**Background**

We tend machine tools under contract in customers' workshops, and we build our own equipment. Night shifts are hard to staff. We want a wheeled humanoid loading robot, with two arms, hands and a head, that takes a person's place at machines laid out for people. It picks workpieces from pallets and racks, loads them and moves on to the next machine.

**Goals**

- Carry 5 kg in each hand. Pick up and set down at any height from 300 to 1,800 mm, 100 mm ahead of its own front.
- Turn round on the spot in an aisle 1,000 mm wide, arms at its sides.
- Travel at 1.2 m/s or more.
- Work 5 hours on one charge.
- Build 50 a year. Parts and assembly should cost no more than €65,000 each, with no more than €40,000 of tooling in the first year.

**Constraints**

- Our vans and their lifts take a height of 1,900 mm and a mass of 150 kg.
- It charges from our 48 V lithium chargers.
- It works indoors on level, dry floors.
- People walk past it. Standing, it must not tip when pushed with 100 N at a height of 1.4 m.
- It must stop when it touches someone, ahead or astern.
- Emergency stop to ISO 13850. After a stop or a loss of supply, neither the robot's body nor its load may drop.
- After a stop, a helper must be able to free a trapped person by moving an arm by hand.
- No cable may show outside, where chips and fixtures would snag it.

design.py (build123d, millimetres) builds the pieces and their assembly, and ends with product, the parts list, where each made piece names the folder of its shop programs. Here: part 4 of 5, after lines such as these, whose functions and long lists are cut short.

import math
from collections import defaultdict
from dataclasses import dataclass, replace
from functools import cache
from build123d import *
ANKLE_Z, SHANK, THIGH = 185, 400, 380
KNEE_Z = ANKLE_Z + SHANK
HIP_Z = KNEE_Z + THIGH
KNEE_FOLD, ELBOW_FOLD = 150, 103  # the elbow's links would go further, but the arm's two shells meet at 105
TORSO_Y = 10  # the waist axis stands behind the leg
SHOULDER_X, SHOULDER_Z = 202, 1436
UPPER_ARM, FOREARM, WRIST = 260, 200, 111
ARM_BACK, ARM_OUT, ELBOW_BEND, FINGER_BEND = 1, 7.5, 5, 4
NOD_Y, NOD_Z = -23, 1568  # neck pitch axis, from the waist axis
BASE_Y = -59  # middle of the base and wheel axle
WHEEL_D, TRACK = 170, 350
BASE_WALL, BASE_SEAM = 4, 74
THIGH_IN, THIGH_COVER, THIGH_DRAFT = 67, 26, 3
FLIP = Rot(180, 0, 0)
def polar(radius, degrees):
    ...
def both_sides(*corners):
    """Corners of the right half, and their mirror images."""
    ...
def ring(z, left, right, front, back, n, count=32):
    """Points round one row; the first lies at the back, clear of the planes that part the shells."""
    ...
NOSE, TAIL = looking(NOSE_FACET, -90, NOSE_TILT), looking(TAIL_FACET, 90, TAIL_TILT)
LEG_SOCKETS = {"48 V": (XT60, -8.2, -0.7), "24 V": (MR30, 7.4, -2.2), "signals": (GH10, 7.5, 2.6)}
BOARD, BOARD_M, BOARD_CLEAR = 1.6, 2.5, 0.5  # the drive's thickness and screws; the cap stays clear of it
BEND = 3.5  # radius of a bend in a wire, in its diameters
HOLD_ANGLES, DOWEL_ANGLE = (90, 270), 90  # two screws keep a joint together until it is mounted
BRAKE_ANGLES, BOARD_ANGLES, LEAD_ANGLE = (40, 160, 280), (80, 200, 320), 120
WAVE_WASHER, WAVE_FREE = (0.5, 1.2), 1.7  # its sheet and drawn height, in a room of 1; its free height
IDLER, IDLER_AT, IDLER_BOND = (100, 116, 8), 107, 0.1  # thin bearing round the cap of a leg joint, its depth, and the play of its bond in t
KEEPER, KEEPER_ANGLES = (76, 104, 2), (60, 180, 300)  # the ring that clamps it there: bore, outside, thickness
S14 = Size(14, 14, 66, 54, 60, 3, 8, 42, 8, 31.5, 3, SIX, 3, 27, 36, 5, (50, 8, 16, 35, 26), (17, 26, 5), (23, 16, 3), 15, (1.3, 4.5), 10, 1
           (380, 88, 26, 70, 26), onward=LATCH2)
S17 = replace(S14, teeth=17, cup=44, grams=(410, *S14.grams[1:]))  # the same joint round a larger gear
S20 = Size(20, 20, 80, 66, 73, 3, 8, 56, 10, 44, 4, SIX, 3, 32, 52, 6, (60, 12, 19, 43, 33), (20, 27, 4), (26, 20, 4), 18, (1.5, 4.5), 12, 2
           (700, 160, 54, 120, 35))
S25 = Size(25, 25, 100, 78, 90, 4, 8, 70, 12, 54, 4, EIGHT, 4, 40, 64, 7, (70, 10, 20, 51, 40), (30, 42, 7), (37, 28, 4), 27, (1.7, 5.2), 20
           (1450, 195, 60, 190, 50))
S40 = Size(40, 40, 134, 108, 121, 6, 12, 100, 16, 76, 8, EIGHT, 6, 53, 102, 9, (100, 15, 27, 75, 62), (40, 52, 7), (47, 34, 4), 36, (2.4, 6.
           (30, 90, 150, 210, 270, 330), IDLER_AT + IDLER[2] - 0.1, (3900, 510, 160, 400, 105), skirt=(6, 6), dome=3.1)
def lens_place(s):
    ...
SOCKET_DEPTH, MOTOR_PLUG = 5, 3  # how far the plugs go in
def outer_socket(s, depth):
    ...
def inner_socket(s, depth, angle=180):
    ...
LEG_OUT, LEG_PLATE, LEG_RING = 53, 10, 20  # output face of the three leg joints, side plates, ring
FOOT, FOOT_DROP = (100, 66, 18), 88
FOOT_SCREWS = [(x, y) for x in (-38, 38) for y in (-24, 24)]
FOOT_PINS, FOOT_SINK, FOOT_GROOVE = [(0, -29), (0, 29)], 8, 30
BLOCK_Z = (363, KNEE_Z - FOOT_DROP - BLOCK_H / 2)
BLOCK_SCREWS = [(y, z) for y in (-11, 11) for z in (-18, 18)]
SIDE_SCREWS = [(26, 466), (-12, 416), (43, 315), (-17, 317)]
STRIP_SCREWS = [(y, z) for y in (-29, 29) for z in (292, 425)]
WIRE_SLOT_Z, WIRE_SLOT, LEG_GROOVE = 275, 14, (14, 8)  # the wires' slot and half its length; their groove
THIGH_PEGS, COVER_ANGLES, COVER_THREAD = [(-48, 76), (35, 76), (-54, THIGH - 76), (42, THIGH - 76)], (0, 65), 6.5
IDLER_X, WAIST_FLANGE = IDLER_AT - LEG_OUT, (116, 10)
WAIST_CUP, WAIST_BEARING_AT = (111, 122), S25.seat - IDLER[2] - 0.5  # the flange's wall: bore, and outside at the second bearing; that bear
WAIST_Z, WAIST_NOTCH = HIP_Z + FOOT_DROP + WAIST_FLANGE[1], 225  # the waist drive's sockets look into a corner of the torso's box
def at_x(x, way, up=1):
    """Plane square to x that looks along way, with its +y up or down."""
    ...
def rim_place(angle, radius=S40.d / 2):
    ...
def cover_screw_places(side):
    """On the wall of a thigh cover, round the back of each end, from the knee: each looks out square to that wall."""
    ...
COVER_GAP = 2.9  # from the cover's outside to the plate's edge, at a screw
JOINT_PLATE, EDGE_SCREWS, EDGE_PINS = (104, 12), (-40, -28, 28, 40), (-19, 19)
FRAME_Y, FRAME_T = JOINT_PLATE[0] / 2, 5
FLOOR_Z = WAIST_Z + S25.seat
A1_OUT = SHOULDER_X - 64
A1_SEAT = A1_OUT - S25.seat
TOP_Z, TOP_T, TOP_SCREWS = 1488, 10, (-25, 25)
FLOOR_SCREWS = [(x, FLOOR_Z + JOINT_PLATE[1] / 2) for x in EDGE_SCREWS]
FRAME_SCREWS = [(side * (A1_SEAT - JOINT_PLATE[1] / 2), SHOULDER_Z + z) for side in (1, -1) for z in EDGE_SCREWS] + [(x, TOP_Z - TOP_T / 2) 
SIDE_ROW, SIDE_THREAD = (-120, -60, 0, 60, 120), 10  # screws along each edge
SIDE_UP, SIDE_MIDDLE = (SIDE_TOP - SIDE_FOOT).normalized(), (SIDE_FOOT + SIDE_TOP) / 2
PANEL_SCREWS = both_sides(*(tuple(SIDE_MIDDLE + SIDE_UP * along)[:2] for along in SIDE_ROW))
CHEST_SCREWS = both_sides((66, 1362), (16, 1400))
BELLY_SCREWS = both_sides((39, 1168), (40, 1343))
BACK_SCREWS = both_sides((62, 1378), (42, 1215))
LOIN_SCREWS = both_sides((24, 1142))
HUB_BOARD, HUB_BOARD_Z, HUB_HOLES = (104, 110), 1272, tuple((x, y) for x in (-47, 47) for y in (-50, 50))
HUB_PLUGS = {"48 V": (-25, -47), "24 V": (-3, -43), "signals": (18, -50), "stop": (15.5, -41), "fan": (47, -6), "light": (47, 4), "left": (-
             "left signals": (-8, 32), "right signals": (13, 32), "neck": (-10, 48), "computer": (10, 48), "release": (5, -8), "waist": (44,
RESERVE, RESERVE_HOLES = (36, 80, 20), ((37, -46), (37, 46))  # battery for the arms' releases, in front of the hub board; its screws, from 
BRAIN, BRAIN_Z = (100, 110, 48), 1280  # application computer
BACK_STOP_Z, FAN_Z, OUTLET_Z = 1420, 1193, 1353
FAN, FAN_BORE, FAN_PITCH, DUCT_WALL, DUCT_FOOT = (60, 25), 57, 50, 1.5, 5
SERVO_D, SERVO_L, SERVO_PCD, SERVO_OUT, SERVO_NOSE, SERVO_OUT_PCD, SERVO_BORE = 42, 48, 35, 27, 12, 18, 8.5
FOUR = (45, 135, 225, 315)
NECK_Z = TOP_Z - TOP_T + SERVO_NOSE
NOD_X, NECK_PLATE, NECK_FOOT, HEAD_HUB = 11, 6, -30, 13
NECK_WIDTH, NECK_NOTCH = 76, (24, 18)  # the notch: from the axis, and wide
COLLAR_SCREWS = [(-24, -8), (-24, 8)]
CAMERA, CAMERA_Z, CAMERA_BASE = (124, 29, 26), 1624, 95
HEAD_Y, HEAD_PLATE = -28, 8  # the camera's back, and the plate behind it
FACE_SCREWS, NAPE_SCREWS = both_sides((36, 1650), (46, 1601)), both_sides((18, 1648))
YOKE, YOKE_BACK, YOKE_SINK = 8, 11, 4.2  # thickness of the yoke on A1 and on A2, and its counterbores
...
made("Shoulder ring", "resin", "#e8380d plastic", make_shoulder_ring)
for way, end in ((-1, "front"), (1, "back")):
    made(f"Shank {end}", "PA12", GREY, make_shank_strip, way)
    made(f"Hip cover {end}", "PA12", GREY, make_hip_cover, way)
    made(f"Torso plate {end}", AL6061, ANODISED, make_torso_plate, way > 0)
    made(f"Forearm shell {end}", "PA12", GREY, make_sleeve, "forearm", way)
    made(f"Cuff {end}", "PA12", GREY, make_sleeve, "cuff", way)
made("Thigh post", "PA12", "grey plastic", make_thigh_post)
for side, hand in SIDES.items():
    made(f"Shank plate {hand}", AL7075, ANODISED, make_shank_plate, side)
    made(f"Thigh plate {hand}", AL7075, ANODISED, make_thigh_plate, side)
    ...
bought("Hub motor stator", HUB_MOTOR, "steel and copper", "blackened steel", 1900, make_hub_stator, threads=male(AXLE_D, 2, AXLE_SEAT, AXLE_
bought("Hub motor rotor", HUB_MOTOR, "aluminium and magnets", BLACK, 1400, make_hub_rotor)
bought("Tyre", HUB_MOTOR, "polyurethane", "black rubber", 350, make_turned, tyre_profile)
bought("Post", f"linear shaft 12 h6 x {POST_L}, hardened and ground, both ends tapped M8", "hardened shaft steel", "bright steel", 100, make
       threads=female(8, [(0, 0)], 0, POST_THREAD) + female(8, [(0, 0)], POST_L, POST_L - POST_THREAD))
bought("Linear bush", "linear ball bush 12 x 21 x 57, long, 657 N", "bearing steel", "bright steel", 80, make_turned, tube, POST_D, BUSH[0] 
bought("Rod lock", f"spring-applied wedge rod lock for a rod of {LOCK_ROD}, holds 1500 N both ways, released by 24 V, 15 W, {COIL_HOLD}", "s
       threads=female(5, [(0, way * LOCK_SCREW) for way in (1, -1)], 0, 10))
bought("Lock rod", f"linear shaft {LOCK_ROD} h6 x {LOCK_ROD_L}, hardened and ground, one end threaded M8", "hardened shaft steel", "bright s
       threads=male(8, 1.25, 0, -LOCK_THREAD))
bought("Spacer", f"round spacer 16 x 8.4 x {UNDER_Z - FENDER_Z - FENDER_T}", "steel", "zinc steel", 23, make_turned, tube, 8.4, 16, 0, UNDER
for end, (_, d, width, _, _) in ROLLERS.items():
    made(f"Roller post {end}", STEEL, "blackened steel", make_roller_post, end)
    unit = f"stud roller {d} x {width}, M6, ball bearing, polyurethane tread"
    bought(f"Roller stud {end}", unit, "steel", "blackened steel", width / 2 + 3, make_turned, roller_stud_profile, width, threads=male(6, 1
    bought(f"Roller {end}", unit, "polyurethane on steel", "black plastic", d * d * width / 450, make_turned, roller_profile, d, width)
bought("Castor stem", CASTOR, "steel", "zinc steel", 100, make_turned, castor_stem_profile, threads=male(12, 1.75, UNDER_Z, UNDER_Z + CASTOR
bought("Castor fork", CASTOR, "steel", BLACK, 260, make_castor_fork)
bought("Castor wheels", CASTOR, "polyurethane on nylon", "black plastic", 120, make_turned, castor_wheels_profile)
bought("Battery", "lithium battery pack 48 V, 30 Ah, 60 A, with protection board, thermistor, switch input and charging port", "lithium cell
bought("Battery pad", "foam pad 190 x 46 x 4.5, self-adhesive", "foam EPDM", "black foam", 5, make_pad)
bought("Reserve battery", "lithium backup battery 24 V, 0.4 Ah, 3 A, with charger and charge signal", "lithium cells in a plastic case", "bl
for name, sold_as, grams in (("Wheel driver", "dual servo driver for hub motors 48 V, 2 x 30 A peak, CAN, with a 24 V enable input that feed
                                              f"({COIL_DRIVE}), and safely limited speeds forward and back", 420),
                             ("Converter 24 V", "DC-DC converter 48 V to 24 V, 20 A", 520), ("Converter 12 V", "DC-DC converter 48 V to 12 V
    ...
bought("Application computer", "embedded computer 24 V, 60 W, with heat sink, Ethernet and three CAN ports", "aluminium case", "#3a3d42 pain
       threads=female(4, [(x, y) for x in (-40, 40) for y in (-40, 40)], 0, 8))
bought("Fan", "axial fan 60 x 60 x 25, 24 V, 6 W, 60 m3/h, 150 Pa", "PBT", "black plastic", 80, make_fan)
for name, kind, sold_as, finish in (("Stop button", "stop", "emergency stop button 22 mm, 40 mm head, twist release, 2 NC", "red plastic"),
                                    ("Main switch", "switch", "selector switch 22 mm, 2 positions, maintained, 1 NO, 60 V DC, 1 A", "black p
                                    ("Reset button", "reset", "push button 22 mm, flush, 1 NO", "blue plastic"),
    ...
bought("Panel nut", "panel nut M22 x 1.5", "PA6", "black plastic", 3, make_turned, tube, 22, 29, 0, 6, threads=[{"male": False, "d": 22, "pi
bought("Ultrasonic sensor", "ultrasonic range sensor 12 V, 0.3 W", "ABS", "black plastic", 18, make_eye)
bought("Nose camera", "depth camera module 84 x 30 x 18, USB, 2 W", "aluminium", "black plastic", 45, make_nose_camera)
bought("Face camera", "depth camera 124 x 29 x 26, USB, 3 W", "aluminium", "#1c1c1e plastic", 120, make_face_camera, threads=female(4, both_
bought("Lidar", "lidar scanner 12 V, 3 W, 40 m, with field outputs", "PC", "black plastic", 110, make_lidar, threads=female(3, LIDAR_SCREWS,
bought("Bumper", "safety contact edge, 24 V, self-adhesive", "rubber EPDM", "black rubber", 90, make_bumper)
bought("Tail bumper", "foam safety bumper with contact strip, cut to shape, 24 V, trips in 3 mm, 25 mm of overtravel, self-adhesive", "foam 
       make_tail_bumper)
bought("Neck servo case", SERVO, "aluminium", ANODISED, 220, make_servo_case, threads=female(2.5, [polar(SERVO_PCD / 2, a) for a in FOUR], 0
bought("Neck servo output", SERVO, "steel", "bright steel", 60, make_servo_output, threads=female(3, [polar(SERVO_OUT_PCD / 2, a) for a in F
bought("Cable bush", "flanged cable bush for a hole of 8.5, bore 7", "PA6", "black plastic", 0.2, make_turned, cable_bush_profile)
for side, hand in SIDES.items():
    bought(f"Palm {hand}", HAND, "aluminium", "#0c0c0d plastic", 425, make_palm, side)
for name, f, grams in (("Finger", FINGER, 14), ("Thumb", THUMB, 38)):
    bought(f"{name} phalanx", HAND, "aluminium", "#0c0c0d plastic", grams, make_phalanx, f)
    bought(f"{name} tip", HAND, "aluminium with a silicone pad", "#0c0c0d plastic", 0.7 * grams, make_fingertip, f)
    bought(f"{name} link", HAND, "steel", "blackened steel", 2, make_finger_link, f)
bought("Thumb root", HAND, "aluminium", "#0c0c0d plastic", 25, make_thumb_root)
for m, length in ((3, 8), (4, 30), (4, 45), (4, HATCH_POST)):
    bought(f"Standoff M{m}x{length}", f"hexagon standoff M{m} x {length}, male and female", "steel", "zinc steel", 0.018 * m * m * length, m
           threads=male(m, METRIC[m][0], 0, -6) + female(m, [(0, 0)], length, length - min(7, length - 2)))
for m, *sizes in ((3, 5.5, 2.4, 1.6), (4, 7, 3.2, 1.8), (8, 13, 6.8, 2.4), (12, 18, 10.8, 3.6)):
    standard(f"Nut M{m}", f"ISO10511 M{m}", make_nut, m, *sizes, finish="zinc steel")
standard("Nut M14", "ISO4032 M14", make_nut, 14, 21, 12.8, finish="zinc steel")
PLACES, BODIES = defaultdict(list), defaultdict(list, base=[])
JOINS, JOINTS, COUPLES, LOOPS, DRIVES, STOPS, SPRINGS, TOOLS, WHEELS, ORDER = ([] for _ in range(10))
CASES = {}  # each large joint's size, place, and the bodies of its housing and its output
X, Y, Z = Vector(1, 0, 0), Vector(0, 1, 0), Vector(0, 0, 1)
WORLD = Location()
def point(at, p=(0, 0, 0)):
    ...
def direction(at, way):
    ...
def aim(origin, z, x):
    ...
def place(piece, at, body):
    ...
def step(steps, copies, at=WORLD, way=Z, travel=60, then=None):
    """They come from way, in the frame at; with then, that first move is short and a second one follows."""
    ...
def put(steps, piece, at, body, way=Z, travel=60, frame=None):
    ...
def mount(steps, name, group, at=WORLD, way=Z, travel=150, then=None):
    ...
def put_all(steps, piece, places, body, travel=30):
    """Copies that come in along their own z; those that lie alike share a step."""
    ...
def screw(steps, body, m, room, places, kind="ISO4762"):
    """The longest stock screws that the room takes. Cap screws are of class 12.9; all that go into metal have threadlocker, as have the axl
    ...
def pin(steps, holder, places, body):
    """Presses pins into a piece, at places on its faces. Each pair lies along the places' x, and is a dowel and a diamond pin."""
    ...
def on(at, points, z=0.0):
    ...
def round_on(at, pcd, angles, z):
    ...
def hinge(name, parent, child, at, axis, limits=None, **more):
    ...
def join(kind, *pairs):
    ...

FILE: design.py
class Joint:
    """A large joint: built aside, then pushed into one link's ring; the other link is screwed to its output.

    The leads through its bore are threaded, the largest plug first, and plugged in on the bench, before the cap goes on; they hang out for the
    next joint's outer sockets. Where two outputs face each other, the second joint is left open until it is mounted and the first one's leads
    have come through its bore. Through the waist they pass without a plug.
    """

    def __init__(self, name, s, ratio, frame, origin, normal, notch, dowel, parent, child, axis, limits, speed, housed_in_child=False, left_open=False, through=False, **more):
        self.name, self.s, self.steps, self.through = name, s, [], through
        self.at, self.out = frame * aim(origin, normal, notch), frame * aim(origin, normal, dowel.cross(normal))
        self.case, self.output = (child, parent) if housed_in_child else (parent, child)
        CASES[name] = self
        at, n, gear, steps, case, spin = self.at, s.name, f"{s.teeth} i{ratio}", self.steps, self.case, f"{name} rotor"

        def bearing(depth):
            rings = [place(f"Rotor bearing {s.ball[0]} {part}", at * Pos(0, 0, -depth - s.ball[2]), body) for part, body in (("inner", spin), ("outer", case))]
            step(steps, rings, at, Z, s.length)
            return rings

        housing = self.housing = put(steps, f"Joint housing {n}", at, case)
        back = bearing(s.web)
        shaft, guard = put(steps, f"Rotor shaft {n}", at, spin, Z, s.length), []
        stator, windings, rotor = place(f"Stator {n}", at, case), place(f"Windings {n}", at, case), place(f"Magnet rotor {n}", at, spin)
        step(steps, [stator, windings, rotor], at, Z, s.length)
        front = bearing(s.front_ball)
        shield = put(guard, f"Bearing shield {n}", at, case)
        seal = put(guard, f"Shaft seal {s.ball[0]}", at * Pos(0, 0, -s.seal_back), case, Z, 20)
        put(guard, f"Wave washer {s.ball[1]}", at * Pos(0, 0, -s.shield - WAVE_WASHER[1]), case, -Z, 20)
        mount(steps, f"{name} shield", guard, at, Z, s.length)
        # The wave generator comes loose, so tube and dowel are pressed in on the bench, over a hollow anvil under the flexspline's boss.
        reducer = []
        output, flexspline, *fixed, generator, tube_seal = (place(f"{part} {gear}", where, body) for part, where, body in (
            ("Crossed roller inner ring", self.out, self.output), ("Flexspline", at, self.output), ("Crossed roller outer ring", at, case), ("Circular spline", at, case),
            ("Output seal", at, case), ("Wave generator", at, spin), ("Tube seal", at * Pos(0, 0, 1 - s.tip), spin)))
        step(reducer, [output, flexspline, *fixed])
        wire_tube = put(reducer, f"Wire tube {n}", at, self.output, Z, s.length + 10)
        dowel_pin = put(reducer, f"Dowel {s.dowel}", round_on(self.out, s.out_pcd, [DOWEL_ANGLE], -s.dowel - 1)[0], self.output, Z, 20)
        step(reducer, [generator, tube_seal], at, -Z, s.length)
        mount(steps, f"{name} reducer", reducer, at, Z, s.length)
        screw(steps, case, s.m, s.seat - s.step, round_on(at, s.pcd, HOLD_ANGLES, -s.step))
        brake = [place(f"Brake body {n}", at, case), place(f"Brake disc {n}", at, spin)]
        step(steps, brake, at, -Z, 30)
        self.from_behind(steps, s.brake_m, BRAKE_ANGLES, s.brake_sink, s.web)
        put(steps, f"Lead sleeve {n}", at * Pos(*s.motor_lead), case, -Z, 30)
        motor_ring = put(steps, f"Motor encoder ring {n}", at, spin, -Z, 30)
        output_ring = put(steps, f"Output encoder ring {n}", at, self.output, -Z, 30)
        step(steps, [place(f"Servo drive {n}", at, case), place(f"Tube bush {s.tube}", at, case)], at, -Z, 30)
        self.from_behind(steps, BOARD_M, BOARD_ANGLES, s.chamber, s.board - 6)
        if not left_open:
            self.close(steps)
        join("glue", (stator, housing), (rotor, shaft), (back[1], housing), (generator, shaft), (brake[1], shaft), (motor_ring, shaft))
        join("press", (back[0], shaft), (front[0], shaft), (seal, shield), (dowel_pin, output), (wire_tube, output), (output_ring, wire_tube))
        hinge(name, parent, child, frame * Pos(*origin), axis, limits, **more)
        hinge(spin, case, spin, frame * Pos(*origin), axis)
        COUPLES.append({"follows": spin, "drive": name, "ratio": ratio if housed_in_child else -ratio, "between": [generator, flexspline], "unit": True})
        average, _, peak = GEARINGS[s, ratio]
        DRIVES.append({"joint": name, "by": [stator, rotor], "rated": min(int(MOTOR_TORQUE[n] * ratio * EFFICIENCY), average), "peak": peak, "speed": speed, "brake": True})

    def from_behind(self, steps, m, angles, head, tip):
        screw(steps, self.case, m, head - tip, [p * FLIP for p in round_on(self.at, self.s.cap_pcd, angles, -head)])

    def close(self, steps):
        s, lid = self.s, []
        cap = put(lid, "Waist cap" if self.through else f"Joint cap {s.name}", self.at, self.case)
        if self.through:
            join("glue", (put(lid, "Trunk bush", self.at * Pos(0, 0, -s.length) * FLIP, self.case, Z, 20), cap))
        join("glue", (put(lid, "Status lens", self.at * Pos(0, 0, -s.floor) * lens_place(s), self.case, Z, 40), cap))
        mount(steps, f"{self.name} cap", lid, self.at, -Z, 40)
        self.from_behind(steps, s.cap_m, s.cap_angles, s.cap_sink, s.web)

    def into(self, steps, ring):
        """Pushes the joint into a ring of that thickness and screws it down."""
        s = self.s
        mount(steps, f"{self.name} joint", self.steps, self.at, Z, s.length)
        screw(steps, self.case, s.m, s.seat - s.step + min(ring, 3 * s.m), round_on(self.at, s.pcd, s.ring_angles, -s.step))

    def fasten(self, steps, grip):
        """Screws a link to the output."""
        s = self.s
        screw(steps, self.output, s.out_m, grip + s.race - 1, round_on(self.out, s.out_pcd, s.out_angles, grip))


def idler_face(j):
    return j.at * Pos(0, 0, -IDLER_AT - IDLER[2])


def lay_idler(steps, j):
    rings = [place("Idler bearing inner", idler_face(j), j.case), place("Idler bearing outer", idler_face(j), j.output)]
    step(steps, rings, j.at, -Z, 40)
    return rings[1]


def lay_keeper(j):
    """Clamps an idler on its joint's cap, so that it comes off again."""
    keeper = idler_face(j) * Pos(0, 0, -KEEPER[2])
    put(ORDER, "Idler keeper", keeper, j.case, -Z, 40)
    screw(ORDER, j.case, S40.cap_m, 8, [p * FLIP for p in round_on(keeper, S40.cap_pcd, KEEPER_ANGLES, 0)], "ISO7380")


def lay_leg_bracket(steps, at, body, thread):
    group = []
    pin(group, put(group, "Leg bracket", at, body), [p * FLIP * Rot(0, 0, 90) for p in on(at, FOOT_PINS, -FOOT_DROP)], body)
    mount(steps, f"{body} bracket", group, at, Z, 60)
    screw(steps, body, 8, FOOT[2] - FOOT_SINK + thread, on(at, FOOT_SCREWS, FOOT[2] - FOOT_SINK - FOOT_DROP))


def lay_joint_plate(steps, at):
    plate = put(steps, "Joint plate", at, "torso")
    pin(steps, plate, [at * aim((x, way * JOINT_PLATE[0] / 2, -JOINT_PLATE[1] / 2), Y * way, X) for way in (1, -1) for x in EDGE_PINS], "torso")


def lay_lower_leg():
    at, knee = Pos(0, 0, ANKLE_Z), Pos(0, 0, KNEE_Z)
    put(ORDER, "Chassis", Pos(0, 0, UNDER_Z), "base")
    lay_leg_bracket(ORDER, at, "base", CHASSIS_T)
    ankle = Joint("ankle", S40, 160, at, (LEG_OUT, 0, 0), X, -Z, -Z, "base", "shank", X, (-20, 60), 40)  # between the back of the recess and the lidar
    ankle.into(ORDER, LEG_RING)
    put(ORDER, "Ankle hood", at, "base", Z, 100)
    screw(ORDER, "base", 3, 10, [at * rim_place(a) * Pos(0, 0, RIM_PAD) for a in (0, 180)], "ISO7380")
    put(ORDER, "Shank plate left", at, "shank", X)
    ankle.fasten(ORDER, LEG_PLATE)
    for side in SIDES:
        outside = at_x(side * (LEG_OUT + LEG_PLATE), side).location
        if side > 0:
            step(ORDER, [place("Shank block", Pos(0, 0, z), "shank") for z in BLOCK_Z], WORLD, -X, 120)
        else:
            put(ORDER, "Shank plate right", at, "shank", -X)
            lay_idler(ORDER, ankle)
            lay_keeper(ankle)
        screw(ORDER, "shank", 8, 25, on(outside, [(y, level + z) for level in BLOCK_Z for y, z in BLOCK_SCREWS], -0.14), "ISO10642")
    lay_leg_bracket(ORDER, knee, "shank", 15)
    joint = Joint("knee", S40, 160, knee, (LEG_OUT, 0, 0), X, -Z, -Z, "shank", "thigh", X, (-KNEE_FOLD, 0), 50, after={"ankle": 60})  # it folds right down in a squat
    joint.into(ORDER, LEG_RING)
    for way, end in ((-1, "front"), (1, "back")):
        put(ORDER, f"Shank {end}", STRIP_TILT.inverse(), "shank", Y * way, 90, WORLD)
    for side, hand in SIDES.items():
        outside = at_x(side * (LEG_OUT + LEG_PLATE), side).location
        screw(ORDER, "shank", 2.9, 13, on(outside, [(side * y, z) for y, z in STRIP_SCREWS], -4), "TAPPING")
        put(ORDER, f"Shank side {hand}", WORLD, "shank", X * side, 30)
        screw(ORDER, "shank", 3, 8, on(outside, [(side * y, z) for y, z in SIDE_SCREWS], SIDE_LAND), "ISO7380")
    return joint


def lay_wheel(side):
    hand = SIDES[side]
    at = Pos(0, BASE_Y) * Rot(0, 0, 90 - 90 * side)
    carrier_at, axle = at * Pos(POST_X, 0, WHEEL_D / 2), at * aim((TRACK / 2, 0, WHEEL_D / 2), X, Y)
    body, wheel, posts_at, bolts = f"{hand} carrier", f"{hand} wheel", [(POST_X, y) for y in (-POST_Y, POST_Y)], [(POST_X, y) for y in (-BRIDGE_BOLT, BRIDGE_BOLT)]
    moving, fixed, top = [], [], []
    carrier = put(moving, "Carrier", carrier_at, body)
    bushes = [place("Linear bush", p, body) for p in on(at, posts_at, CARRIER_Z[0])]
    step(moving, bushes, at, -Z, 70)
    join("glue", *((bush, carrier) for bush in bushes))
    put(moving, "Lock rod", at * Pos(POST_X, 0, HORN_Z), body, Z, 30)
    motor = [place("Hub motor stator", axle, body), place("Hub motor rotor", axle, wheel), place("Tyre", axle, wheel)]
    step(moving, motor, axle, -Z, 50)
    put(moving, "Nut M14", axle * Pos(0, 0, AXLE_SEAT + CARRIER_W - 12), body, Z, 30)
    lower = put(fixed, "Bridge", at * Pos(POST_X, 0, UNDER_Z) * FLIP, "base")
    put_all(fixed, "Post", on(at, posts_at, POST_Z[0]), "base")
    screw(fixed, "base", 8, 16, [p * FLIP for p in on(at, posts_at, POST_Z[0] - BRIDGE_T)])
    mount(fixed, body, moving, at, Z, 200)
    for copy, p in zip(put_all(fixed, "Spring", on(at, posts_at, CARRIER_Z[1]), "base", 80), posts_at):
        SPRINGS.append({"copy": copy, "from": [body, point(at, (*p, CARRIER_Z[1]))], "to": ["base", point(at, (*p, POST_Z[1]))]})
    mount(ORDER, f"{hand} suspension", fixed, at, -Z, 200)
    upper = put(top, "Bridge", at * Pos(POST_X, 0, CHASSIS_Z), "base")
    put(top, "Rod lock", at * Pos(POST_X, 0, POST_Z[1] + BRIDGE_T), "base")
    screw(top, "base", 5, 12, [p * FLIP for p in on(at, [(POST_X, way * LOCK_SCREW) for way in (1, -1)], POST_Z[1])])
    mount(ORDER, f"{hand} upper bridge", top, at, Z, 120)
    screw(ORDER, "base", 8, 16, on(at, posts_at, POST_Z[1] + BRIDGE_T))
    screw(ORDER, "base", 8, 35, on(at, bolts, CHASSIS_Z + BRIDGE_T))
    put_all(ORDER, "Nut M8", [p * FLIP for p in on(at, bolts, UNDER_Z - BRIDGE_T)], "base")
    # The springs press the wheel down, and the floor, not a stop, sets where it rides
    JOINTS.append({"name": f"{hand} suspension", "type": "slide", "on": "base", "moves": body, "at": point(carrier_at), "axis": [0, 0, 1], "range": [-DROOP, BUMP], "holds_by": "load"})
    STOPS.extend({"joint": f"{hand} suspension", "at": end, "between": [carrier, bridge]} for end, bridge in ((-DROOP, lower), (BUMP, upper)))
    hinge(wheel, body, wheel, axle, Z * side)
    DRIVES.append({"joint": wheel, "by": motor[:2], "rated": 15, "peak": 40, "speed": 1010, "brake": True})
    WHEELS.append([wheel, motor[2]])


BEHIND_NOSE = NOSE.location * Pos(0, -2.4, -BASE_WALL - 0.1)


def panel_part(steps, piece, at, thick, body):
    put(steps, piece, at, body)
    put(steps, "Panel nut", at * Pos(0, 0, -thick) * FLIP, body)


def lay_roller(steps, end, grip):
    """Hangs a roller's post under a plate of that thickness."""
    (y, _, width, _, top), body, group = ROLLERS[end], f"{end} roller", []
    post = Pos(roller_screws(end)[0][0], y, top)
    axle = post * aim((-ROLLER_POST[0] / 2, 0, -roller_drop(end)), -X, Y)
    put(group, f"Roller post {end}", post, "base")
    step(group, [place(f"Roller stud {end}", axle, "base"), place(f"Roller {end}", axle, body)], axle, Z, 30)
    hinge(body, "base", body, axle * Pos(0, 0, width / 2), Z)
    mount(steps, body, group, WORLD, -Z, 60)
    screw(steps, "base", 5, grip + ROLLER_THREAD - 1.5, on(WORLD, roller_screws(end), top + grip))


def lay_base():
    top, under = Pos(0, 0, CHASSIS_Z), Pos(0, 0, UNDER_Z)
    for side in SIDES:
        lay_wheel(side)
    fender = []
    put(fender, "Fender", Pos(0, 0, FENDER_Z), "base")
    lay_roller(fender, "front", FENDER_T)
    put_all(fender, "Spacer", on(WORLD, FENDER_SPACERS, FENDER_Z + FENDER_T), "base")
    mount(ORDER, "fender", fender, WORLD, -Z, 120)
    screw(ORDER, "base", 8, CHASSIS_Z - FENDER_Z, [p * FLIP for p in on(WORLD, FENDER_SPACERS, FENDER_Z)])
    for k, (p, turn) in enumerate(zip(CASTORS, CASTOR_TURNS), 1):
        at = Pos(*p) * Rot(0, 0, turn)
        axle = at * aim((0, CASTOR_TRAIL, CASTOR_D / 2), X, Y)
        step(ORDER, [place("Castor stem", at, "base"), place("Castor fork", at, f"castor {k}"), place("Castor wheels", axle, f"castor {k} wheels")], at, -Z, 120)
        hinge(f"castor {k}", "base", f"castor {k}", at * Pos(0, 0, 65), Z)
        hinge(f"castor {k} wheels", f"castor {k}", f"castor {k} wheels", axle, Z)
    put_all(ORDER, "Nut M12", on(top, CASTORS), "base")
    lay_roller(ORDER, "rear", CHASSIS_T)
    for k in range(2):
        put_all(ORDER, f"Standoff M4x{HATCH_POST}", on(top, HATCH_POSTS, k * HATCH_POST), "base")
    pack = top * Pos(0, BATTERY_Y)
    put_all(ORDER, "Battery shoe", [pack * Rot(0, 0, turn) for turn in (90, -90)], "base")
    put(ORDER, "Battery", pack, "base", Z, 160)
    holder = []
    strap = put(holder, "Battery strap", pack * Pos(0, 0, SHOE_T) * Rot(0, 0, 90), "base")
    join("glue", (put(holder, "Battery pad", pack * Pos(0, 0, BATTERY[2] + PAD_SQUEEZED), "base", -Z, 170), strap))
    mount(ORDER, "battery strap", holder, WORLD, Z, 170)
    screw(ORDER, "base", 5, 20, on(top, STRAP_SCREWS, SHOE_T + STRAP_T))
    for name, at in [(name, BOXES[name][1]) for name in BOXES if name != "Platform computer"] + [("Contactor", SECOND_CONTACTOR)]:
        put(ORDER, name, top * Pos(*at) * Rot(0, 0, BOXES[name][2]), "base", Z, 100)
        screw(ORDER, "base", 4, 10, on(top, box_feet(name, at), 3))
    put_all(ORDER, "Standoff M4x30", on(top, SHELF_POSTS), "base")
    shelf, level = [], Pos(0, 0, SHELF_Z + SHELF_T)
    put(shelf, "Shelf", Pos(0, 0, SHELF_Z), "base")
    put(shelf, "Platform computer", level * Pos(*BOXES["Platform computer"][1]), "base")
    screw(shelf, "base", 4, 12, on(level, box_feet("Platform computer"), 3))
    put_all(shelf, "Nut M4", [p * FLIP for p in on(level, box_feet("Platform computer"), -SHELF_T)], "base")
    board = level * Pos(*POWER_AT)
    put_all(shelf, "Standoff M3x8", on(board, POWER_HOLES), "base")
    put_all(shelf, "Nut M3", [p * FLIP for p in on(board, POWER_HOLES, -SHELF_T)], "base")
    put(shelf, "Power board", board * Pos(0, 0, 8), "base")
    screw(shelf, "base", 3, 6, on(board, POWER_HOLES, 8 + BOARD))
    mount(ORDER, "shelf", shelf)
    screw(ORDER, "base", 4, 8, on(level, SHELF_POSTS))
    mast, scanner = [], Pos(0, LIDAR_Y, LIDAR_Z[0])
    pin(mast, put(mast, "Lidar post", top * Pos(0, LIDAR_Y), "base"), [top * Pos(0, LIDAR_Y + LIDAR_PIN) * FLIP], "base")
    put(mast, "Lidar", scanner, "base")
    screw(mast, "base", 3, 12, [p * FLIP for p in on(scanner, LIDAR_SCREWS, -6)])
    mount(ORDER, "lidar", mast)
    screw(ORDER, "base", 8, 30, [under * Pos(0, LIDAR_Y) * FLIP])

    hull = []
    shell = put(hull, "Base shell", WORLD, "base")
    # The sensors sit on double-sided tape, and come off it to be changed
    join("glue", *((put(hull, "Ultrasonic sensor", eye.location, "base", Z, 30), shell) for eye in EYES + TAIL_EYES))
    join("glue", (put(hull, "Nose camera", BEHIND_NOSE, "base", -Z, 30), shell))
    for piece, at in zip(("Main switch", "Reset button", "Stop button", "Release switch", "Charging socket"), on(TAIL.location, TAIL_HOLES)):
        panel_part(hull, piece, at, BASE_WALL, "base")
    about = Pos(0, BASE_Y) * Rot(0, 0, 180) * Pos(0, -BASE_Y)
    for end in SHELL_BLOCKS:
        for turn in (WORLD, about):
            foot = place(f"Shell block {end}", turn, "base")
            step(hull, [foot], turn, -X * 20, then=-Z * 80)
            join("glue", (foot, shell))
    join("glue", (put(hull, "Well", WORLD, "base", -Z, 200), shell))
    mount(ORDER, "base shell", hull, WORLD, Z, 620)
    screw(ORDER, "base", 4, 10, on(top, WELL_SCREWS, 3))
    put(ORDER, "Hatch", WORLD, "base", Z, 40)
    screw(ORDER, "base", 4, 8, on(WORLD, HATCH_POSTS, HATCH_Z + WELL_FLOOR))
    put_all(ORDER, "Standoff M4x45", [p * FLIP for p in on(under, SKIRT_POSTS)], "base")
    skirt = put(ORDER, "Skirt", WORLD, "base", -Z, 90)
    screw(ORDER, "base", 4, 8, [p * FLIP for p in on(WORLD, SKIRT_POSTS, SKIRT_Z)], "ISO7380")
    join("glue", (put(ORDER, "Bumper", WORLD, "base", -Y, 200), skirt), (put(ORDER, "Tail bumper", WORLD, "base", Y, 60), skirt))


TORSO = Pos(0, TORSO_Y)


def lay_thigh_cover(steps, side):
    hand, group, at = SIDES[side], [], thigh_frame(side).location
    cover = put(group, f"Thigh cover {hand}", at, "thigh")
    trim = at * Pos(0, 0, THIGH_COVER) * (WORLD if side > 0 else Pos(0, 0, TRIM_T) * Rot(0, 180, 0))
    join("glue", (put(group, "Thigh trim", trim, "thigh", Z, 30, at), cover))
    stands = [place("Thigh post", p, "thigh") for p in on(at, [(side * y, z) for y, z in THIGH_PEGS], LEG_PLATE)]
    step(group, stands, at, -Z, 40)
    join("glue", *((post, cover) for post in stands))
    mount(steps, f"{hand} thigh cover", group, at, Z, 50)
    screw(steps, "thigh", 3, COVER_GAP + COVER_THREAD - 1, [Pos(0, 0, KNEE_Z) * p for p in cover_screw_places(side)], "ISO7380")

def lay_thigh(knee):
    at, pelvis = Pos(0, 0, HIP_Z), []
    lay_joint_plate(pelvis, TORSO * Pos(0, 0, FLOOR_Z) * FLIP)
    waist = Joint("waist", S25, 160, TORSO, (0, 0, WAIST_Z), -Z, Vector(polar(1, WAIST_NOTCH)), Y, "hip", "torso", Z, (-120, 120), 90, True, through=True)
    waist.into(pelvis, JOINT_PLATE[1])
    cup, second = [], TORSO * Pos(0, 0, WAIST_Z + WAIST_BEARING_AT)
    flange = put(cup, "Waist flange", TORSO * Pos(0, 0, WAIST_Z), "hip")
    rings = [place("Waist bearing inner", second, "torso"), place("Waist bearing outer", second, "hip")]
    step(cup, rings, WORLD, Z, 20)
    join("glue", (rings[0], waist.housing), (rings[1], flange))
    mount(pelvis, "waist cup", cup, WORLD, -Z, 80)
    waist.fasten(pelvis, WAIST_FLANGE[1] - 4.5)
    lay_leg_bracket(pelvis, at * FLIP, "hip", WAIST_FLANGE[1])
    hip = Joint("hip", S40, 160, at, (LEG_OUT, 0, 0), X, Z, Z, "thigh", "hip", X, (-20, 110), 50, True, left_open=True)
    hip.into(pelvis, LEG_RING)
    for way, end, angles in ((-1, "front", (120,)), (1, "back", (0, 60))):
        put(pelvis, f"Hip cover {end}", at, "hip", Y * way, 90)
        screw(pelvis, "hip", 3, 10, [at * rim_place(-a) * Pos(0, 0, RIM_PAD) for a in angles], "ISO7380")
    put(ORDER, "Thigh plate left", Pos(0, 0, KNEE_Z), "thigh", X)
    mount(ORDER, "pelvis", pelvis, WORLD, -X, 200)
    for joint in (knee, hip):
        joint.fasten(ORDER, THIGH_IN + LEG_PLATE - LEG_OUT)
    hip.close(ORDER)
    lay_thigh_cover(ORDER, 1)
    right = []
    plate = put(right, "Thigh plate right", Pos(0, 0, KNEE_Z), "thigh")
    join("glue", *((lay_idler(right, joint), plate) for joint in (knee, hip)))
    mount(ORDER, "right thigh side", right, WORLD, -X, 60)
    for joint in (knee, hip):
        lay_keeper(joint)
    lay_thigh_cover(ORDER, -1)


def from_front(points, y):
    return [TORSO * aim((x, y, z), -Y, X) for x, z in points]


def from_back(points, y):
    return [TORSO * aim((x, y, z), Y, X) for x, z in points]


def neck_servo(steps, name, at, parent, child, axis, limits, grip):
    parts = [place("Neck servo case", at, parent), place("Neck servo output", at, child)]
    step(steps, parts, at, -Z, 60)
    screw(steps, parent, 2.5, grip + 6, round_on(at, SERVO_PCD, FOUR, grip))
    hinge(name, parent, child, at, axis, limits)
    DRIVES.append({"joint": name, "by": parts, "rated": 3, "peak": 8, "speed": 120, "brake": True})


def lay_torso_back():
    back = []
    put(back, "Torso plate back", TORSO * aim((0, FRAME_FACE, 0), -Y, X), "torso")
    put(back, "Application computer", TORSO * aim((0, FRAME_Y, BRAIN_Z), -Y, X), "torso")
    screw(back, "torso", 4, 12, from_back([(x, BRAIN_Z + z) for x in (-40, 40) for z in (-40, 40)], FRAME_FACE))
    fan = TORSO * aim((0, FRAME_Y, FAN_Z), -Y, X)
    put(back, "Fan", fan, "torso")
    put(back, "Air duct", fan * Pos(0, 0, FAN[1]), "torso")
    screw(back, "torso", 3, DUCT_FOOT + FAN[1] + FRAME_T, on(fan, [(x * FAN_PITCH / 2, y * FAN_PITCH / 2) for x in (1, -1) for y in (1, -1)], FAN[1] + DUCT_FOOT))
    mount(ORDER, "torso back", back, WORLD, Y)
    screw(ORDER, "torso", 5, 14, from_back(FLOOR_SCREWS + FRAME_SCREWS, FRAME_FACE))
    screw(ORDER, "torso", 4, FRAME_T + SIDE_THREAD - 1, from_back(PANEL_SCREWS, FRAME_FACE))


def lay_torso():
    front, neck, shoulders = [], [], {}
    put(front, "Torso plate front", TORSO * aim((0, -FRAME_Y, 0), -Y, X), "torso")
    hub = TORSO * aim((0, -FRAME_Y, HUB_BOARD_Z), Y, -X)
    put_all(front, "Standoff M3x8", on(hub, HUB_HOLES), "torso")
    put(front, "Hub board", hub * Pos(0, 0, 8), "torso")
    screw(front, "torso", 3, 6, on(hub, HUB_HOLES, 8 + BOARD))
    for side, hand in SIDES.items():
        frame, group = TORSO * Pos(side * SHOULDER_X, 0, SHOULDER_Z), []
        lay_joint_plate(group, TORSO * aim((side * A1_SEAT, 0, SHOULDER_Z), X * side, Z))
        shoulders[side] = Joint(f"{hand} A1", S25, 160, frame, (side * (A1_OUT - SHOULDER_X), 0, 0), X * side, -Z, Vector(direction(Rot(ARM_BACK, 0, 0), Z * side)), "torso",
                                f"{hand} shoulder", -X, (ARM_BACK - 170, ARM_BACK + 170), 120)
        shoulders[side].into(group, JOINT_PLATE[1])
        mount(front, f"{hand} shoulder drive", group, WORLD, Y)
    put(neck, "Neck plate", TORSO * Pos(0, 0, TOP_Z), "torso")
    neck_servo(neck, "neck yaw", TORSO * Pos(0, 0, TOP_Z - TOP_T), "torso", "neck", Z, (-80, 80), TOP_T - 3)
    mount(front, "neck drive", neck, WORLD, Y)
    screw(front, "torso", 5, 14, from_front(FRAME_SCREWS, -FRAME_FACE))
    for side in SIDES:
        (x, z, _), (out, up, _) = SIDE_MIDDLE, SIDE_UP
        put(front, "Torso side", TORSO * aim((side * x, 0, z), (side * up, 0, -out), (side * out, 0, up)), "torso", Y, 150, WORLD)
    screw(front, "torso", 4, FRAME_T + SIDE_THREAD - 1, from_front(PANEL_SCREWS, -FRAME_FACE))
    mount(ORDER, "torso frame", front, WORLD, -Y)
    screw(ORDER, "torso", 5, 14, from_front(FLOOR_SCREWS, -FRAME_FACE))
    lay_torso_back()  # the box is closed before it carries head and arms
    lay_head()
    for side in SIDES:
        lay_arm(side, shoulders[side])

    belly, rear, light = [], [], TORSO * light_frame().location
    shell = put(belly, "Belly shell", TORSO, "torso")
    join("glue", (put(belly, "Light guide", light, "torso", Z, 20), shell))
    put(belly, "Light board", light * Pos(0, 0, -LIGHT_DEPTH - BOARD), "torso", -Z, 100)
    screw(belly, "torso", 2.9, 9.5, [p * FLIP for p in on(light, LIGHT_HOLES, -LIGHT_DEPTH - BOARD)], "TAPPING")
    put(ORDER, "Reserve battery", from_front([(RESERVE_HOLES[0][0], HUB_BOARD_Z)], -FRAME_FACE)[0], "torso")
    screw(ORDER, "torso", 3, 3 + FRAME_T, from_front([(x, HUB_BOARD_Z + z) for x, z in RESERVE_HOLES], -FRAME_FACE - 3))
    mount(ORDER, "belly", belly, WORLD, -Y)
    put(ORDER, "Chest shell", TORSO, "torso", -Y, 150)
    screw(ORDER, "torso", 2.9, 13, from_back(CHEST_SCREWS + BELLY_SCREWS, -FRAME_Y), "TAPPING")
    put(rear, "Back shell", TORSO, "torso")
    for piece, x in BACK_BUTTONS:
        panel_part(rear, piece, from_back([(x, BACK_STOP_Z)], BACK_STOP_Y)[0], BUTTON_LAND, "torso")
    mount(ORDER, "back", rear, WORLD, Y)
    put(ORDER, "Loin shell", TORSO, "torso", Y, 100)
    screw(ORDER, "torso", 4, 8, from_back(BACK_SCREWS + LOIN_SCREWS, FRAME_FACE + WELL_FLOOR))


def lay_head():
    nod = TORSO * Pos(0, NOD_Y, NOD_Z)
    bracket = put(ORDER, "Neck bracket", nod, "neck", Z, 90)
    join("glue", (put(ORDER, "Cable bush", TORSO * Pos(0, 0, NECK_Z + NECK_PLATE), "neck", Z, 15), bracket))
    screw(ORDER, "neck", 3, 12, round_on(TORSO, SERVO_OUT_PCD, FOUR, NECK_Z + NECK_PLATE))
    step(ORDER, [place("Collar", TORSO, "neck")], WORLD, Vector(0, -14, 4), then=Z * 120)
    screw(ORDER, "neck", 3, 8, on(TORSO, COLLAR_SCREWS, COLLAR_Z + 3))
    servo = nod * aim((NOD_X, 0, 0), X, Y)
    neck_servo(ORDER, "neck pitch", servo, "neck", "head", Z, (-25, 40), NECK_PLATE)
    put(ORDER, "Head bracket", nod, "head", X)
    screw(ORDER, "head", 3, 12, round_on(servo, SERVO_OUT_PCD, FOUR, SERVO_NOSE + 6))
    put(ORDER, "Face camera", from_front([(0, CAMERA_Z)], HEAD_Y)[0], "head")
    screw(ORDER, "head", 4, 12, from_back(both_sides((CAMERA_BASE / 2, CAMERA_Z)), HEAD_Y + HEAD_PLATE))
    put(ORDER, "Head front", TORSO, "head", -Y, 150)
    screw(ORDER, "head", 2.9, 16, from_back(FACE_SCREWS, HEAD_Y + HEAD_PLATE), "TAPPING")
    put(ORDER, "Head back", TORSO, "head", Y, 120)
    screw(ORDER, "head", 4, 10, from_back(NAPE_SCREWS, HEAD_Y + HEAD_PLATE + WELL_FLOOR))


def lay_digit(name, kind, f, at, parent, limits, rating, fixed):
    """Gives the digit's three copies."""
    x, z = f.pin
    parts = [place(f"{kind} phalanx", at, name), place(f"{kind} tip", at * Pos(0, 0, -f.length), f"{name} tip"), place(f"{kind} link", at, f"{name} link")]
    hinge(name, parent, name, at, -Y, limits)
    hinge(f"{name} tip", name, f"{name} tip", at * Pos(0, 0, -f.length), -Y)
    hinge(f"{name} link", parent, f"{name} link", at * Pos(x, 5, z), -Y)
    LOOPS.append({"between": [f"{name} link", f"{name} tip"], "at": point(at, (-x, 5, z - f.length)), "axis": direction(at, -Y)})
    DRIVES.append({"joint": name, "by": [fixed, parts[0]], "rated": rating[0], "peak": rating[1], "speed": 200})
    return parts


FINGERS = ("forefinger", "middle finger", "ring finger", "little finger")


def lay_hand(steps, side, at):
    hand = SIDES[side]
    body, turn = f"{hand} hand", Rot(0, 0, 90 + 90 * side)
    palm = place(f"Palm {hand}", at, body)
    root_at = at * Pos(side * THUMB_ROOT[0], *THUMB_ROOT[1:]) * Rot(0, 0, 90)
    root = place("Thumb root", root_at, f"{hand} thumb root")
    parts = [palm, root]
    hinge(f"{hand} thumb swing", body, f"{hand} thumb root", root_at * Pos(0, 0, -8), -Z * side, (0, 80))
    DRIVES.append({"joint": f"{hand} thumb swing", "by": [palm, root], "rated": 1, "peak": 1.5, "speed": 200})
    parts += lay_digit(f"{hand} thumb", "Thumb", THUMB, root_at * THUMB_KNUCKLE, f"{hand} thumb root", (-35, 0), (1, 1.5), root)
    for name, (x, y, z) in zip(FINGERS, KNUCKLES):
        parts += lay_digit(f"{hand} {name}", "Finger", FINGER, at * Pos(side * x, y, z) * turn * Rot(0, -FINGER_BEND, 0), body, (-FINGER_BEND, 73 - FINGER_BEND), (0.8, 1.2), palm)
    step(steps, parts, at, -Z, 40)
    screw(steps, body, 3, 6, [at * p for p in hand_screw_places(HAND_COLLAR / 2 - 0.8, 0)], "ISO7380")
    TOOLS.append({"on": palm, "at": point(at, (side * GRIP[0], 0, GRIP[1])), "payload_kg": 5})


def lay_sleeve(steps, piece, which, frame, side, body):
    _, crank, shift, _, _ = SLEEVES[which]
    for way, end in ((-1, "front"), (1, "back")):
        put(steps, f"{piece} {end}", frame * Pos(side * shift, 0), body, Y * way, 70)
    screw(steps, body, 2.5, SHELF_THICK + CRANK_FOOT, on(frame, [(side * x, way * y) for x, y in crank.ears for way in (1, -1)], crank.drop + CRANK_FOOT + SHELF_THICK))


def lay_arm(side, a1):
    hand, out = SIDES[side], X * side
    shoulder, raised = TORSO * Pos(side * SHOULDER_X, 0, SHOULDER_Z) * Rot(ARM_BACK, 0, 0), Rot(0, -side * ARM_OUT, 0)
    arm = shoulder * raised
    elbow = arm * Pos(0, 0, -UPPER_ARM)
    forearm = elbow * Rot(-ELBOW_BEND, 0, 0)
    wrist = forearm * Pos(0, 0, -FOREARM)
    turn = Rot(0, 0, 90 - 90 * side)  # the right arm takes the left arm's links, turned round
    links = [f"{hand} {link}" for link in ("shoulder", "upper arm", "elbow", "forearm", "wrist", "cuff", "hand")]
    large, medium, small = 120, 150, 180  # degrees a second

    yoke_at = shoulder * Rot(0, 90 - 90 * side, 0)
    yoke = put(ORDER, "Shoulder yoke", yoke_at, links[0], X, 30)
    a1.fasten(ORDER, YOKE - YOKE_SINK)
    upper = []
    put(upper, "Upper arm bracket", arm, links[1])
    a2 = Joint(f"{hand} A2", S20, 160, shoulder, (0, ARM_OUT_FACE, 0), Y, Vector(direction(raised, -Z)), out, *links[0:2], -Y * side, (-10 - ARM_OUT, 150 - ARM_OUT), large, True,
               left_open=True)
    a2.into(upper, SHOULDER_RING)
    a3 = Joint(f"{hand} A3", S20, 100, arm, (0, 0, A3_OUT), -Z, -Y, Y * side, *links[1:3], Z * side, (-150, 150), medium)
    a3.into(upper, A3_RING - 3)
    put(upper, "Elbow fork", elbow * turn, links[2], -Z)
    a3.fasten(upper, ELBOW_FORK.disc)
    a4 = Joint(f"{hand} A4", S20, 100, elbow, (side * ELBOW_OUT_FACE, 0, 0), out, Z, Vector(direction(Rot(-ELBOW_BEND, 0, 0), Z)), *links[2:4], -X, (-ELBOW_BEND, ELBOW_FOLD - ELBOW_BEND), medium)
    a4.into(upper, ELBOW_FORK.thick)
    shell_y = ARM_OUT_FACE - S20.seat + WELL_FLOOR
    shell_screws = lambda which: [arm * aim((side * x, shell_y, z), Y, X) for x, z in SHELL_SCREWS[which]]
    put(upper, f"Inner arm shell {hand}", arm, links[1], -out)
    screw(upper, links[1], 3, 10, shell_screws("inner"))
    mount(ORDER, links[1], upper, shoulder, -Y, 150)
    a2.fasten(ORDER, YOKE_BACK - YOKE_SINK)
    a2.close(ORDER)
    shell = put(ORDER, f"Upper arm shell {hand}", arm, links[1], out, 120)
    screw(ORDER, links[1], 3, 10, shell_screws("outer"))
    join("glue", (put(ORDER, "Shoulder ring", arm * turn, links[1], BADGE.z_dir, 30), shell))
    join("glue", (put(ORDER, "Shoulder lid", yoke_at * aim((0, ARM_OUT_FACE + YOKE_BACK, 0), Y, -X), links[0], Z, 20), yoke))

    lower, cuff = [], []
    crank = put(lower, "Forearm crank", forearm * turn, links[3])
    a5 = Joint(f"{hand} A5", S17, 100, forearm, (0, 0, A5_OUT), -Z, out, Y * side, *links[3:5], Z * side, (-160, 160), small)
    a5.into(lower, CRANK_FOOT)
    put(lower, "Wrist fork", wrist * turn, links[4], -Z)
    a5.fasten(lower, WRIST_FORK.disc)
    a6 = Joint(f"{hand} A6", S17, 100, wrist, (side * WRIST_OUT_FACE, 0, 0), out, Z, Z, *links[4:6], -X, (-60, 60), small)
    a6.into(lower, WRIST_FORK.thick)
    stem = put(cuff, "Wrist crank", wrist * turn, links[5])
    a7 = Joint(f"{hand} A7", S14, 100, wrist, (0, 0, -WRIST), -Z, out, Y, *links[5:7], Z * side, (-170, 170), small)
    a7.into(cuff, CRANK_FOOT)
    put(cuff, "Hand adapter", wrist * Pos(0, 0, -WRIST), links[6], -Z)
    a7.fasten(cuff, ADAPTER_FLOOR)
    lay_sleeve(cuff, "Cuff", "cuff", wrist, side, links[5])
    lay_hand(cuff, side, wrist * Pos(0, 0, -WRIST - ADAPTER_H))
    mount(lower, links[5], cuff, wrist, out * 5, then=-Z * 100)
    a6.fasten(lower, WRIST_CRANK.thick - S14.out_m)
    # Its end reaches under the cuff's edge, so it comes in aslant from above
    join("glue", (put(lower, "Wrist lid", wrist * turn * aim((WRIST_CRANK.face, 0, 0), X, -Z), links[5], Vector(-1, 0, 1).normalized(), 30), stem))
    lay_sleeve(lower, "Forearm shell", "forearm", forearm, side, links[3])
    mount(ORDER, links[3], lower, forearm, out * 5, then=-Z * 100)
    a4.fasten(ORDER, FOREARM_CRANK.thick - S20.out_m)
    join("glue", (put(ORDER, "Elbow cover", forearm * turn * aim((FOREARM_CRANK.face, 0, 0), X, -Z), links[3], Z, 20), crank))


def lay_out():
    knee = lay_lower_leg()
    lay_base()
    lay_thigh(knee)
    lay_torso()


def copies(piece):
    shape = SHAPES[piece]()
    return [at * shape for at in PLACES[piece]]


# ---------------------------------------------------------------- wiring
CABLES = []
# A cable of several cores is drawn as one, and its plugs, its ties and the slack for lifting a cover are left out
RED, RETURN, LOGIC, ENABLE, SIGNALS, DATA = (f"{colour} rubber" for colour in ("red", "black", "yellow", "orange", "blue", "green"))
# Bundles: each wire's diameter and finish, and where it lies across the bundle and in its depth.
# The leg's trunk: 48 V, 0 V, 24 V, the arms' enable, the leg's enable, six cores for CAN and the two stop loops, and two pairs for Ethernet.
TRUNK = [(4, RED, -4, -1.95), (4, RETURN, -2.8, 1.95), (2.4, LOGIC, -0.7, -2.2), (2.4, ENABLE, 1.8, -2.2), (2.4, "brown rubber", 4.3, -2.2), (3.2, SIGNALS, 0.9, 1.2), (3.4, DATA, 4.3, 1.2)]
TRUNK_PINS = (("48 V", -3.6), ("48 V", 3.6), ("24 V", -3.5), ("24 V", 0), ("24 V", 3.5), ("signals", -3), ("signals", 3))  # in the sockets of a leg joint
TRUNK_PLUGS = (("48 V", 3.6, 0), ("48 V", -3.6, 0), ("24 V", -2.85, 2.85), ("24 V", -2.85, -2.85), ("24 V", 2.85, -2.85), ("signals", 0, 0))  # on the power board and the hub board
HUB_CABLE = [(2.4, RETURN, -1.3, -1.4), (2.4, RETURN, 1.3, -1.4), (2.4, RETURN, -1.6, 1.1), (3.2, RETURN, 1.3, 1.5)]
ARM_LEADS = {"power": [(2.2, RETURN, -2.5, 0), (2.2, RETURN, 2.5, 0)], "signals": [(2.6, RETURN, 0, 0)]}
WIDE_TURN = 1.2  # a lead turns into a bore this far past its middle, clear of the tube's rim


def way(body, at, *corners):
    return [(body, (at * Pos(*p)).position) for p in corners]


def course(corners, radius, flat):
    """Body, point, tangent and the way across, at the ends and round each bend."""
    points, side = [], flat
    for (_, a), (body, b), (_, c) in zip(corners, corners[1:], corners[2:]):
        u, v = (b - a).normalized(), (c - b).normalized()
        normal, half = u.cross(v).normalized(), math.radians(u.get_angle(v)) / 2
        side = -normal if side.dot(normal) < -0.01 else normal
        back = radius * math.tan(half)
        middle = b + (v - u).normalized() * radius * (1 / math.cos(half) - 1)
        points += [(body, p, t, side) for p, t in ((b - u * back, u), (middle, (u + v).normalized()), (b + v * back, v))]
    (first, a), (last, b) = corners[0], corners[-1]
    return [(first, a, (corners[1][1] - a).normalized(), points[0][3] if points else flat), *points, (last, b, (b - corners[-2][1]).normalized(), side)]


def fanned(points, pin):
    """Leads a wire out of its bundle, round its first bend, to its own contact."""
    shift, onward = pin - points[0][1], points[3][2]
    along = onward * shift.dot(onward)
    a, b, c, d = (p + along + (shift - along) * share for (_, p, _), share in zip(points, (1, 0.8, 0.3, 0)))
    lean = (along - shift) / (2 * (d - b).length)
    turns = (Vector(), lean, lean * 2, Vector())
    return [(body, p, (t + turn).normalized()) for (body, _, t), p, turn in zip(points, (a, b, c, d), turns)] + points[4:]


def backward(points):
    return [(body, p, -t) for body, p, t in points[::-1]]


def bundle(wires, corners, tails=None, flat=X, first=None, last=None):
    """Wires together along (body, point) corners, lying flat in each bend, from their first contacts to their last. With tails, each runs on so far, and then along corners of its own."""
    common = course(corners, BEND * max(d for d, *_ in wires), flat)
    for k, (d, finish, wide, deep) in enumerate(wires):
        points = [(body, p + side * wide + t.cross(side) * deep, t) for body, p, t, side in common]
        if first:
            points = fanned(points, first[k])
        if last:
            points = backward(fanned(backward(points), last[k]))
        if tails:
            (body, p, t), (run, own) = points[-1], tails[k]
            points += [point[:3] for point in course([(body, p), (body, p + t * run), *own], BEND * d, flat)[1:]]
        CABLES.append({"d": d, "finish": finish, "through": [[body, [round(v, 2) for v in p], [round(v, 4) for v in t]] for body, p, t in points]})


def wire(d, finishes, corners):
    """Like wires side by side."""
    bundle([(d, finish, (k - (len(finishes) - 1) / 2) * d, 0) for k, finish in enumerate(finishes)], corners)


def notch(name, radius, lead="power"):
    """From a corner at this radius into the drive's outer socket."""
    j = CASES[name]
    depth = j.s.inlet if lead == "power" else j.s.signals
    return way(j.case, j.at, (radius, 0, -depth), (j.s.plug_in - SOCKET_DEPTH, 0, -depth))


def bore(name, beyond, lead="power"):
    """From the drive's inner socket through the wire tube, where it twists, to a corner this far beyond the output face."""
    j = CASES[name]
    side, depth = (-1, j.s.outlet) if lead == "power" else (1, j.s.signals)
    return way(j.case, j.at, (side * (j.s.plug_out + SOCKET_DEPTH), 0, -depth), (-side * WIDE_TURN, 0, -depth)) + way(j.output, j.at, (0, 0, beyond))


def contacts(name, inner=False):
    """Where the trunk's wires end in a leg joint's sockets."""
    at = CASES[name].at * (inner_socket(S40, S40.outlet) if inner else outer_socket(S40, S40.inlet))
    return [(at * Pos(-SOCKET_DEPTH, LEG_SOCKETS[plug][1] + aside, LEG_SOCKETS[plug][2])).position for plug, aside in TRUNK_PINS]

def wire_leg():
    run, base, torso = LEG_OUT + LEG_PLATE - LEG_GROOVE[1] / 2, lambda *corners: way("base", WORLD, *corners), lambda *corners: way("torso", TORSO, *corners)
    foot, top = FOOT_DROP - 6, BRAIN_Z + BRAIN[1] / 2  # the wires' level in a bracket's foot
    down_to_board = [(run_on, base(*to_power(plug, z, dx, dy))) for (plug, dx, dy), (run_on, z) in zip(TRUNK_PLUGS, ((7, 184), (4, 164), (30, 160), (14, 179), (22, 170), (14, 153)))]
    bundle(TRUNK, notch("ankle", foot - 3)[::-1] + base((-84, 0, ANKLE_Z - foot + 3), (-88, 0, 198), (-88, -174, 198)),
           [*down_to_board, (39, base((70, -213, 203), (70, -250, 203), (70, -250, 171)))], first=contacts("ankle"))
    bundle(TRUNK, bore("ankle", run - LEG_OUT) + way("shank", WORLD, (run, 0, WIRE_SLOT_Z - 10), (-5, 0, 325), (-5, 0, KNEE_Z - foot)) + notch("knee", foot),
           first=contacts("ankle", True), last=contacts("knee"))
    bundle(TRUNK, bore("knee", 29) + bore("hip", 29)[::-1], first=contacts("knee", True), last=contacts("hip", True))
    # From the hip it runs in one length through the waist to the hub board. It is threaded from above, with the hip's plugs ahead.
    up_to_board = [(8, torso(*from_hub(plug, 1206, dx, dy)[::-1])) for plug, dx, dy in TRUNK_PLUGS]
    bundle(TRUNK, notch("hip", foot)[::-1] + way("hip", WORLD, (0, TORSO_Y - 2.5, HIP_Z + foot)) + torso((0, -2.5, 1168), (0, -9, 1176)),
           [*up_to_board, (8, torso((42, -14, 1215), (42, -14, top + 18), (42, 42, top + 18), (42, 42, top)))], first=contacts("hip"))
    for lead, plug, radius in (("power", "waist", 55), ("signals", "waist signals", 48)):
        bundle(ARM_LEADS[lead], torso(*off_hub(plug, -25), (*polar(radius, WAIST_NOTCH), 1178)) + notch("waist", radius, lead))


HUB_WIRES = -FRAME_Y + 8 + BOARD + 4  # the mouths of the hub board's plugs


def from_hub(plug, z, dx=0, dy=0):
    """From a plug of the hub board straight up or down; the wire of an upper pin lies over that of the lower one."""
    x, y = HUB_PLUGS[plug]
    out = HUB_WIRES + (dy > 0) * 3
    return (-x - dx, out, HUB_BOARD_Z + y + math.copysign(3, z - HUB_BOARD_Z)), (-x - dx, out, z)


def off_hub(plug, y):
    """From a plug of the hub board straight back."""
    x, z = HUB_PLUGS[plug]
    return (-x, HUB_WIRES, HUB_BOARD_Z + z), (-x, y, HUB_BOARD_Z + z)


def to_power(plug, z, dx=0, dy=0):
    """From this height straight down to a plug of the power board."""
    x, y, _ = Vector(POWER_AT) + Vector(POWER_PLUGS[plug]) + Vector(dx, dy)
    return (x, y, z), (x, y, SHELF_Z + SHELF_T + 8 + BOARD)


def wire_arm(side, lead):
    hand = SIDES[side]
    through, into = lambda k, beyond: bore(f"{hand} A{k}", beyond, lead), lambda k, radius: notch(f"{hand} A{k}", radius, lead)
    run = lambda thick: thick - GROOVE[1] / 2
    shoulder, a2 = TORSO * Pos(side * SHOULDER_X, 0, SHOULDER_Z) * Rot(ARM_BACK, 0, 0), CASES[f"{hand} A2"]
    feed = (*from_hub(hand, 1340), (side * 29, 0, 1356)) if lead == "power" else (*off_hub(f"{hand} signals", -10), (side * 20, -6, 1372))
    hops = [way("torso", TORSO, *feed) + into(1, 72 if lead == "power" else 56),
            through(1, run(YOKE)) + way(a2.output, shoulder, (side * (A1_OUT - SHOULDER_X + run(YOKE)), ARM_OUT_FACE + run(YOKE_BACK), 0)) + through(2, run(YOKE_BACK))[::-1],
            into(2, 46)[::-1] + way(a2.case, a2.at, (70, 0, -ARM_OUT_FACE - 46)) + into(3, 46)]
    for k, fork, crank in ((3, ELBOW_FORK, FOREARM_CRANK), (5, WRIST_FORK, WRIST_CRANK)):
        over = fork.ring + 12
        hops += [through(k, fork.rise - over) + into(k + 1, over), through(k + 1, run(crank.thick)) + into(k + 2, crank.out + run(crank.thick))]
    for corners in hops:
        bundle(ARM_LEADS[lead], corners)
    # The hand takes no 48 V: of the power lead only the 0 V core goes on, as the return of its 24 V.
    bundle(ARM_LEADS[lead][-1:], through(7, ADAPTER_H + HAND_SPIGOT[1] + 1))


def wire_torso():
    torso = lambda *corners: way("torso", TORSO, *corners)
    servo_base, top, gap = TOP_Z - TOP_T - SERVO_L, BRAIN_Z + BRAIN[1] / 2, NECK_NOTCH[0] + 6
    wire(2.5, [RETURN], torso(*from_hub("neck", 1335, -2), (12, 0, 1390), (12, 0, servo_base)))  # neck yaw
    wire(2.5, [RETURN], torso(*from_hub("neck", 1345, 2), (0, 0, 1390)) + way("neck", TORSO, (0, 0, 1512), (-8, NOD_Y, 1532), (-8, NOD_Y, NOD_Z - SERVO_D / 2)))  # neck pitch
    wire(3.5, [SIGNALS], torso((gap, 30, top), (gap, 30, 1370), (gap, 0, 1420), (gap, 0, 1500)) + way("neck", TORSO, (gap - 4, 12, 1522), (gap - 1, 0, 1548))
         + way("head", TORSO, (36, -10, 1572), (20, -2, 1596), (20, -2, CAMERA_Z), (20, HEAD_Y, CAMERA_Z)))  # face camera, with slack in the collar
    lamp = point(light_frame().location, (*LIGHT_PLUG, -LIGHT_DEPTH - BOARD))
    for d, finishes, corners in (
        (3.5, [SIGNALS], (*from_hub("computer", 1372), (-38, 30, 1372), (-38, 30, top))),  # computer: 24 V and three CAN pairs
        (2.2, 2 * [LOGIC], (*off_hub("stop", -4), (-8, -4, 1350), (-15, 25, 1385), (0, 28, BACK_STOP_Z), (0, BACK_STOP_Y - PANEL_DEEP, BACK_STOP_Z))),  # stop button
        (1.3, [RED, RETURN], (*off_hub("light", -20), (-47, -20, 1352), (-17, -44, 1352), (-10, -68, 1352), (lamp[0], -66, lamp[2]), lamp)),  # chest light
        (1.3, [RED, RETURN], (*off_hub("fan", -16), (-46, -16, FAN_Z), (-42, 40, FAN_Z), (-FAN[0] / 2, 40, FAN_Z))),  # fan
        (2.5, [LOGIC], (*off_hub("reserve", -20), (47, -20, 1352), (26, -46, 1352), (26, -67, 1352), (26, -67, HUB_BOARD_Z + RESERVE[1] / 2))),  # reserve battery
    ):
        wire(d, finishes, torso(*corners))
    contact, beside = BACK_STOP_Y - PANEL_DEEP + 10, RELEASE_X - 10
    for side in SIDES:  # each arm's release button: its enable, and its contact in a stop loop
        wire(3, [ENABLE], torso(*off_hub("release", -14 + 2 * side), (side * 5, -8, 1345), (side * 22, 20, 1390), (side * 22, 30, BACK_STOP_Z), (side * 22, contact, BACK_STOP_Z),
                                (side * beside, contact, BACK_STOP_Z)))
        wire(2.2, [LOGIC], torso((side * 10, contact + 8, BACK_STOP_Z), (side * beside, contact + 8, BACK_STOP_Z)))
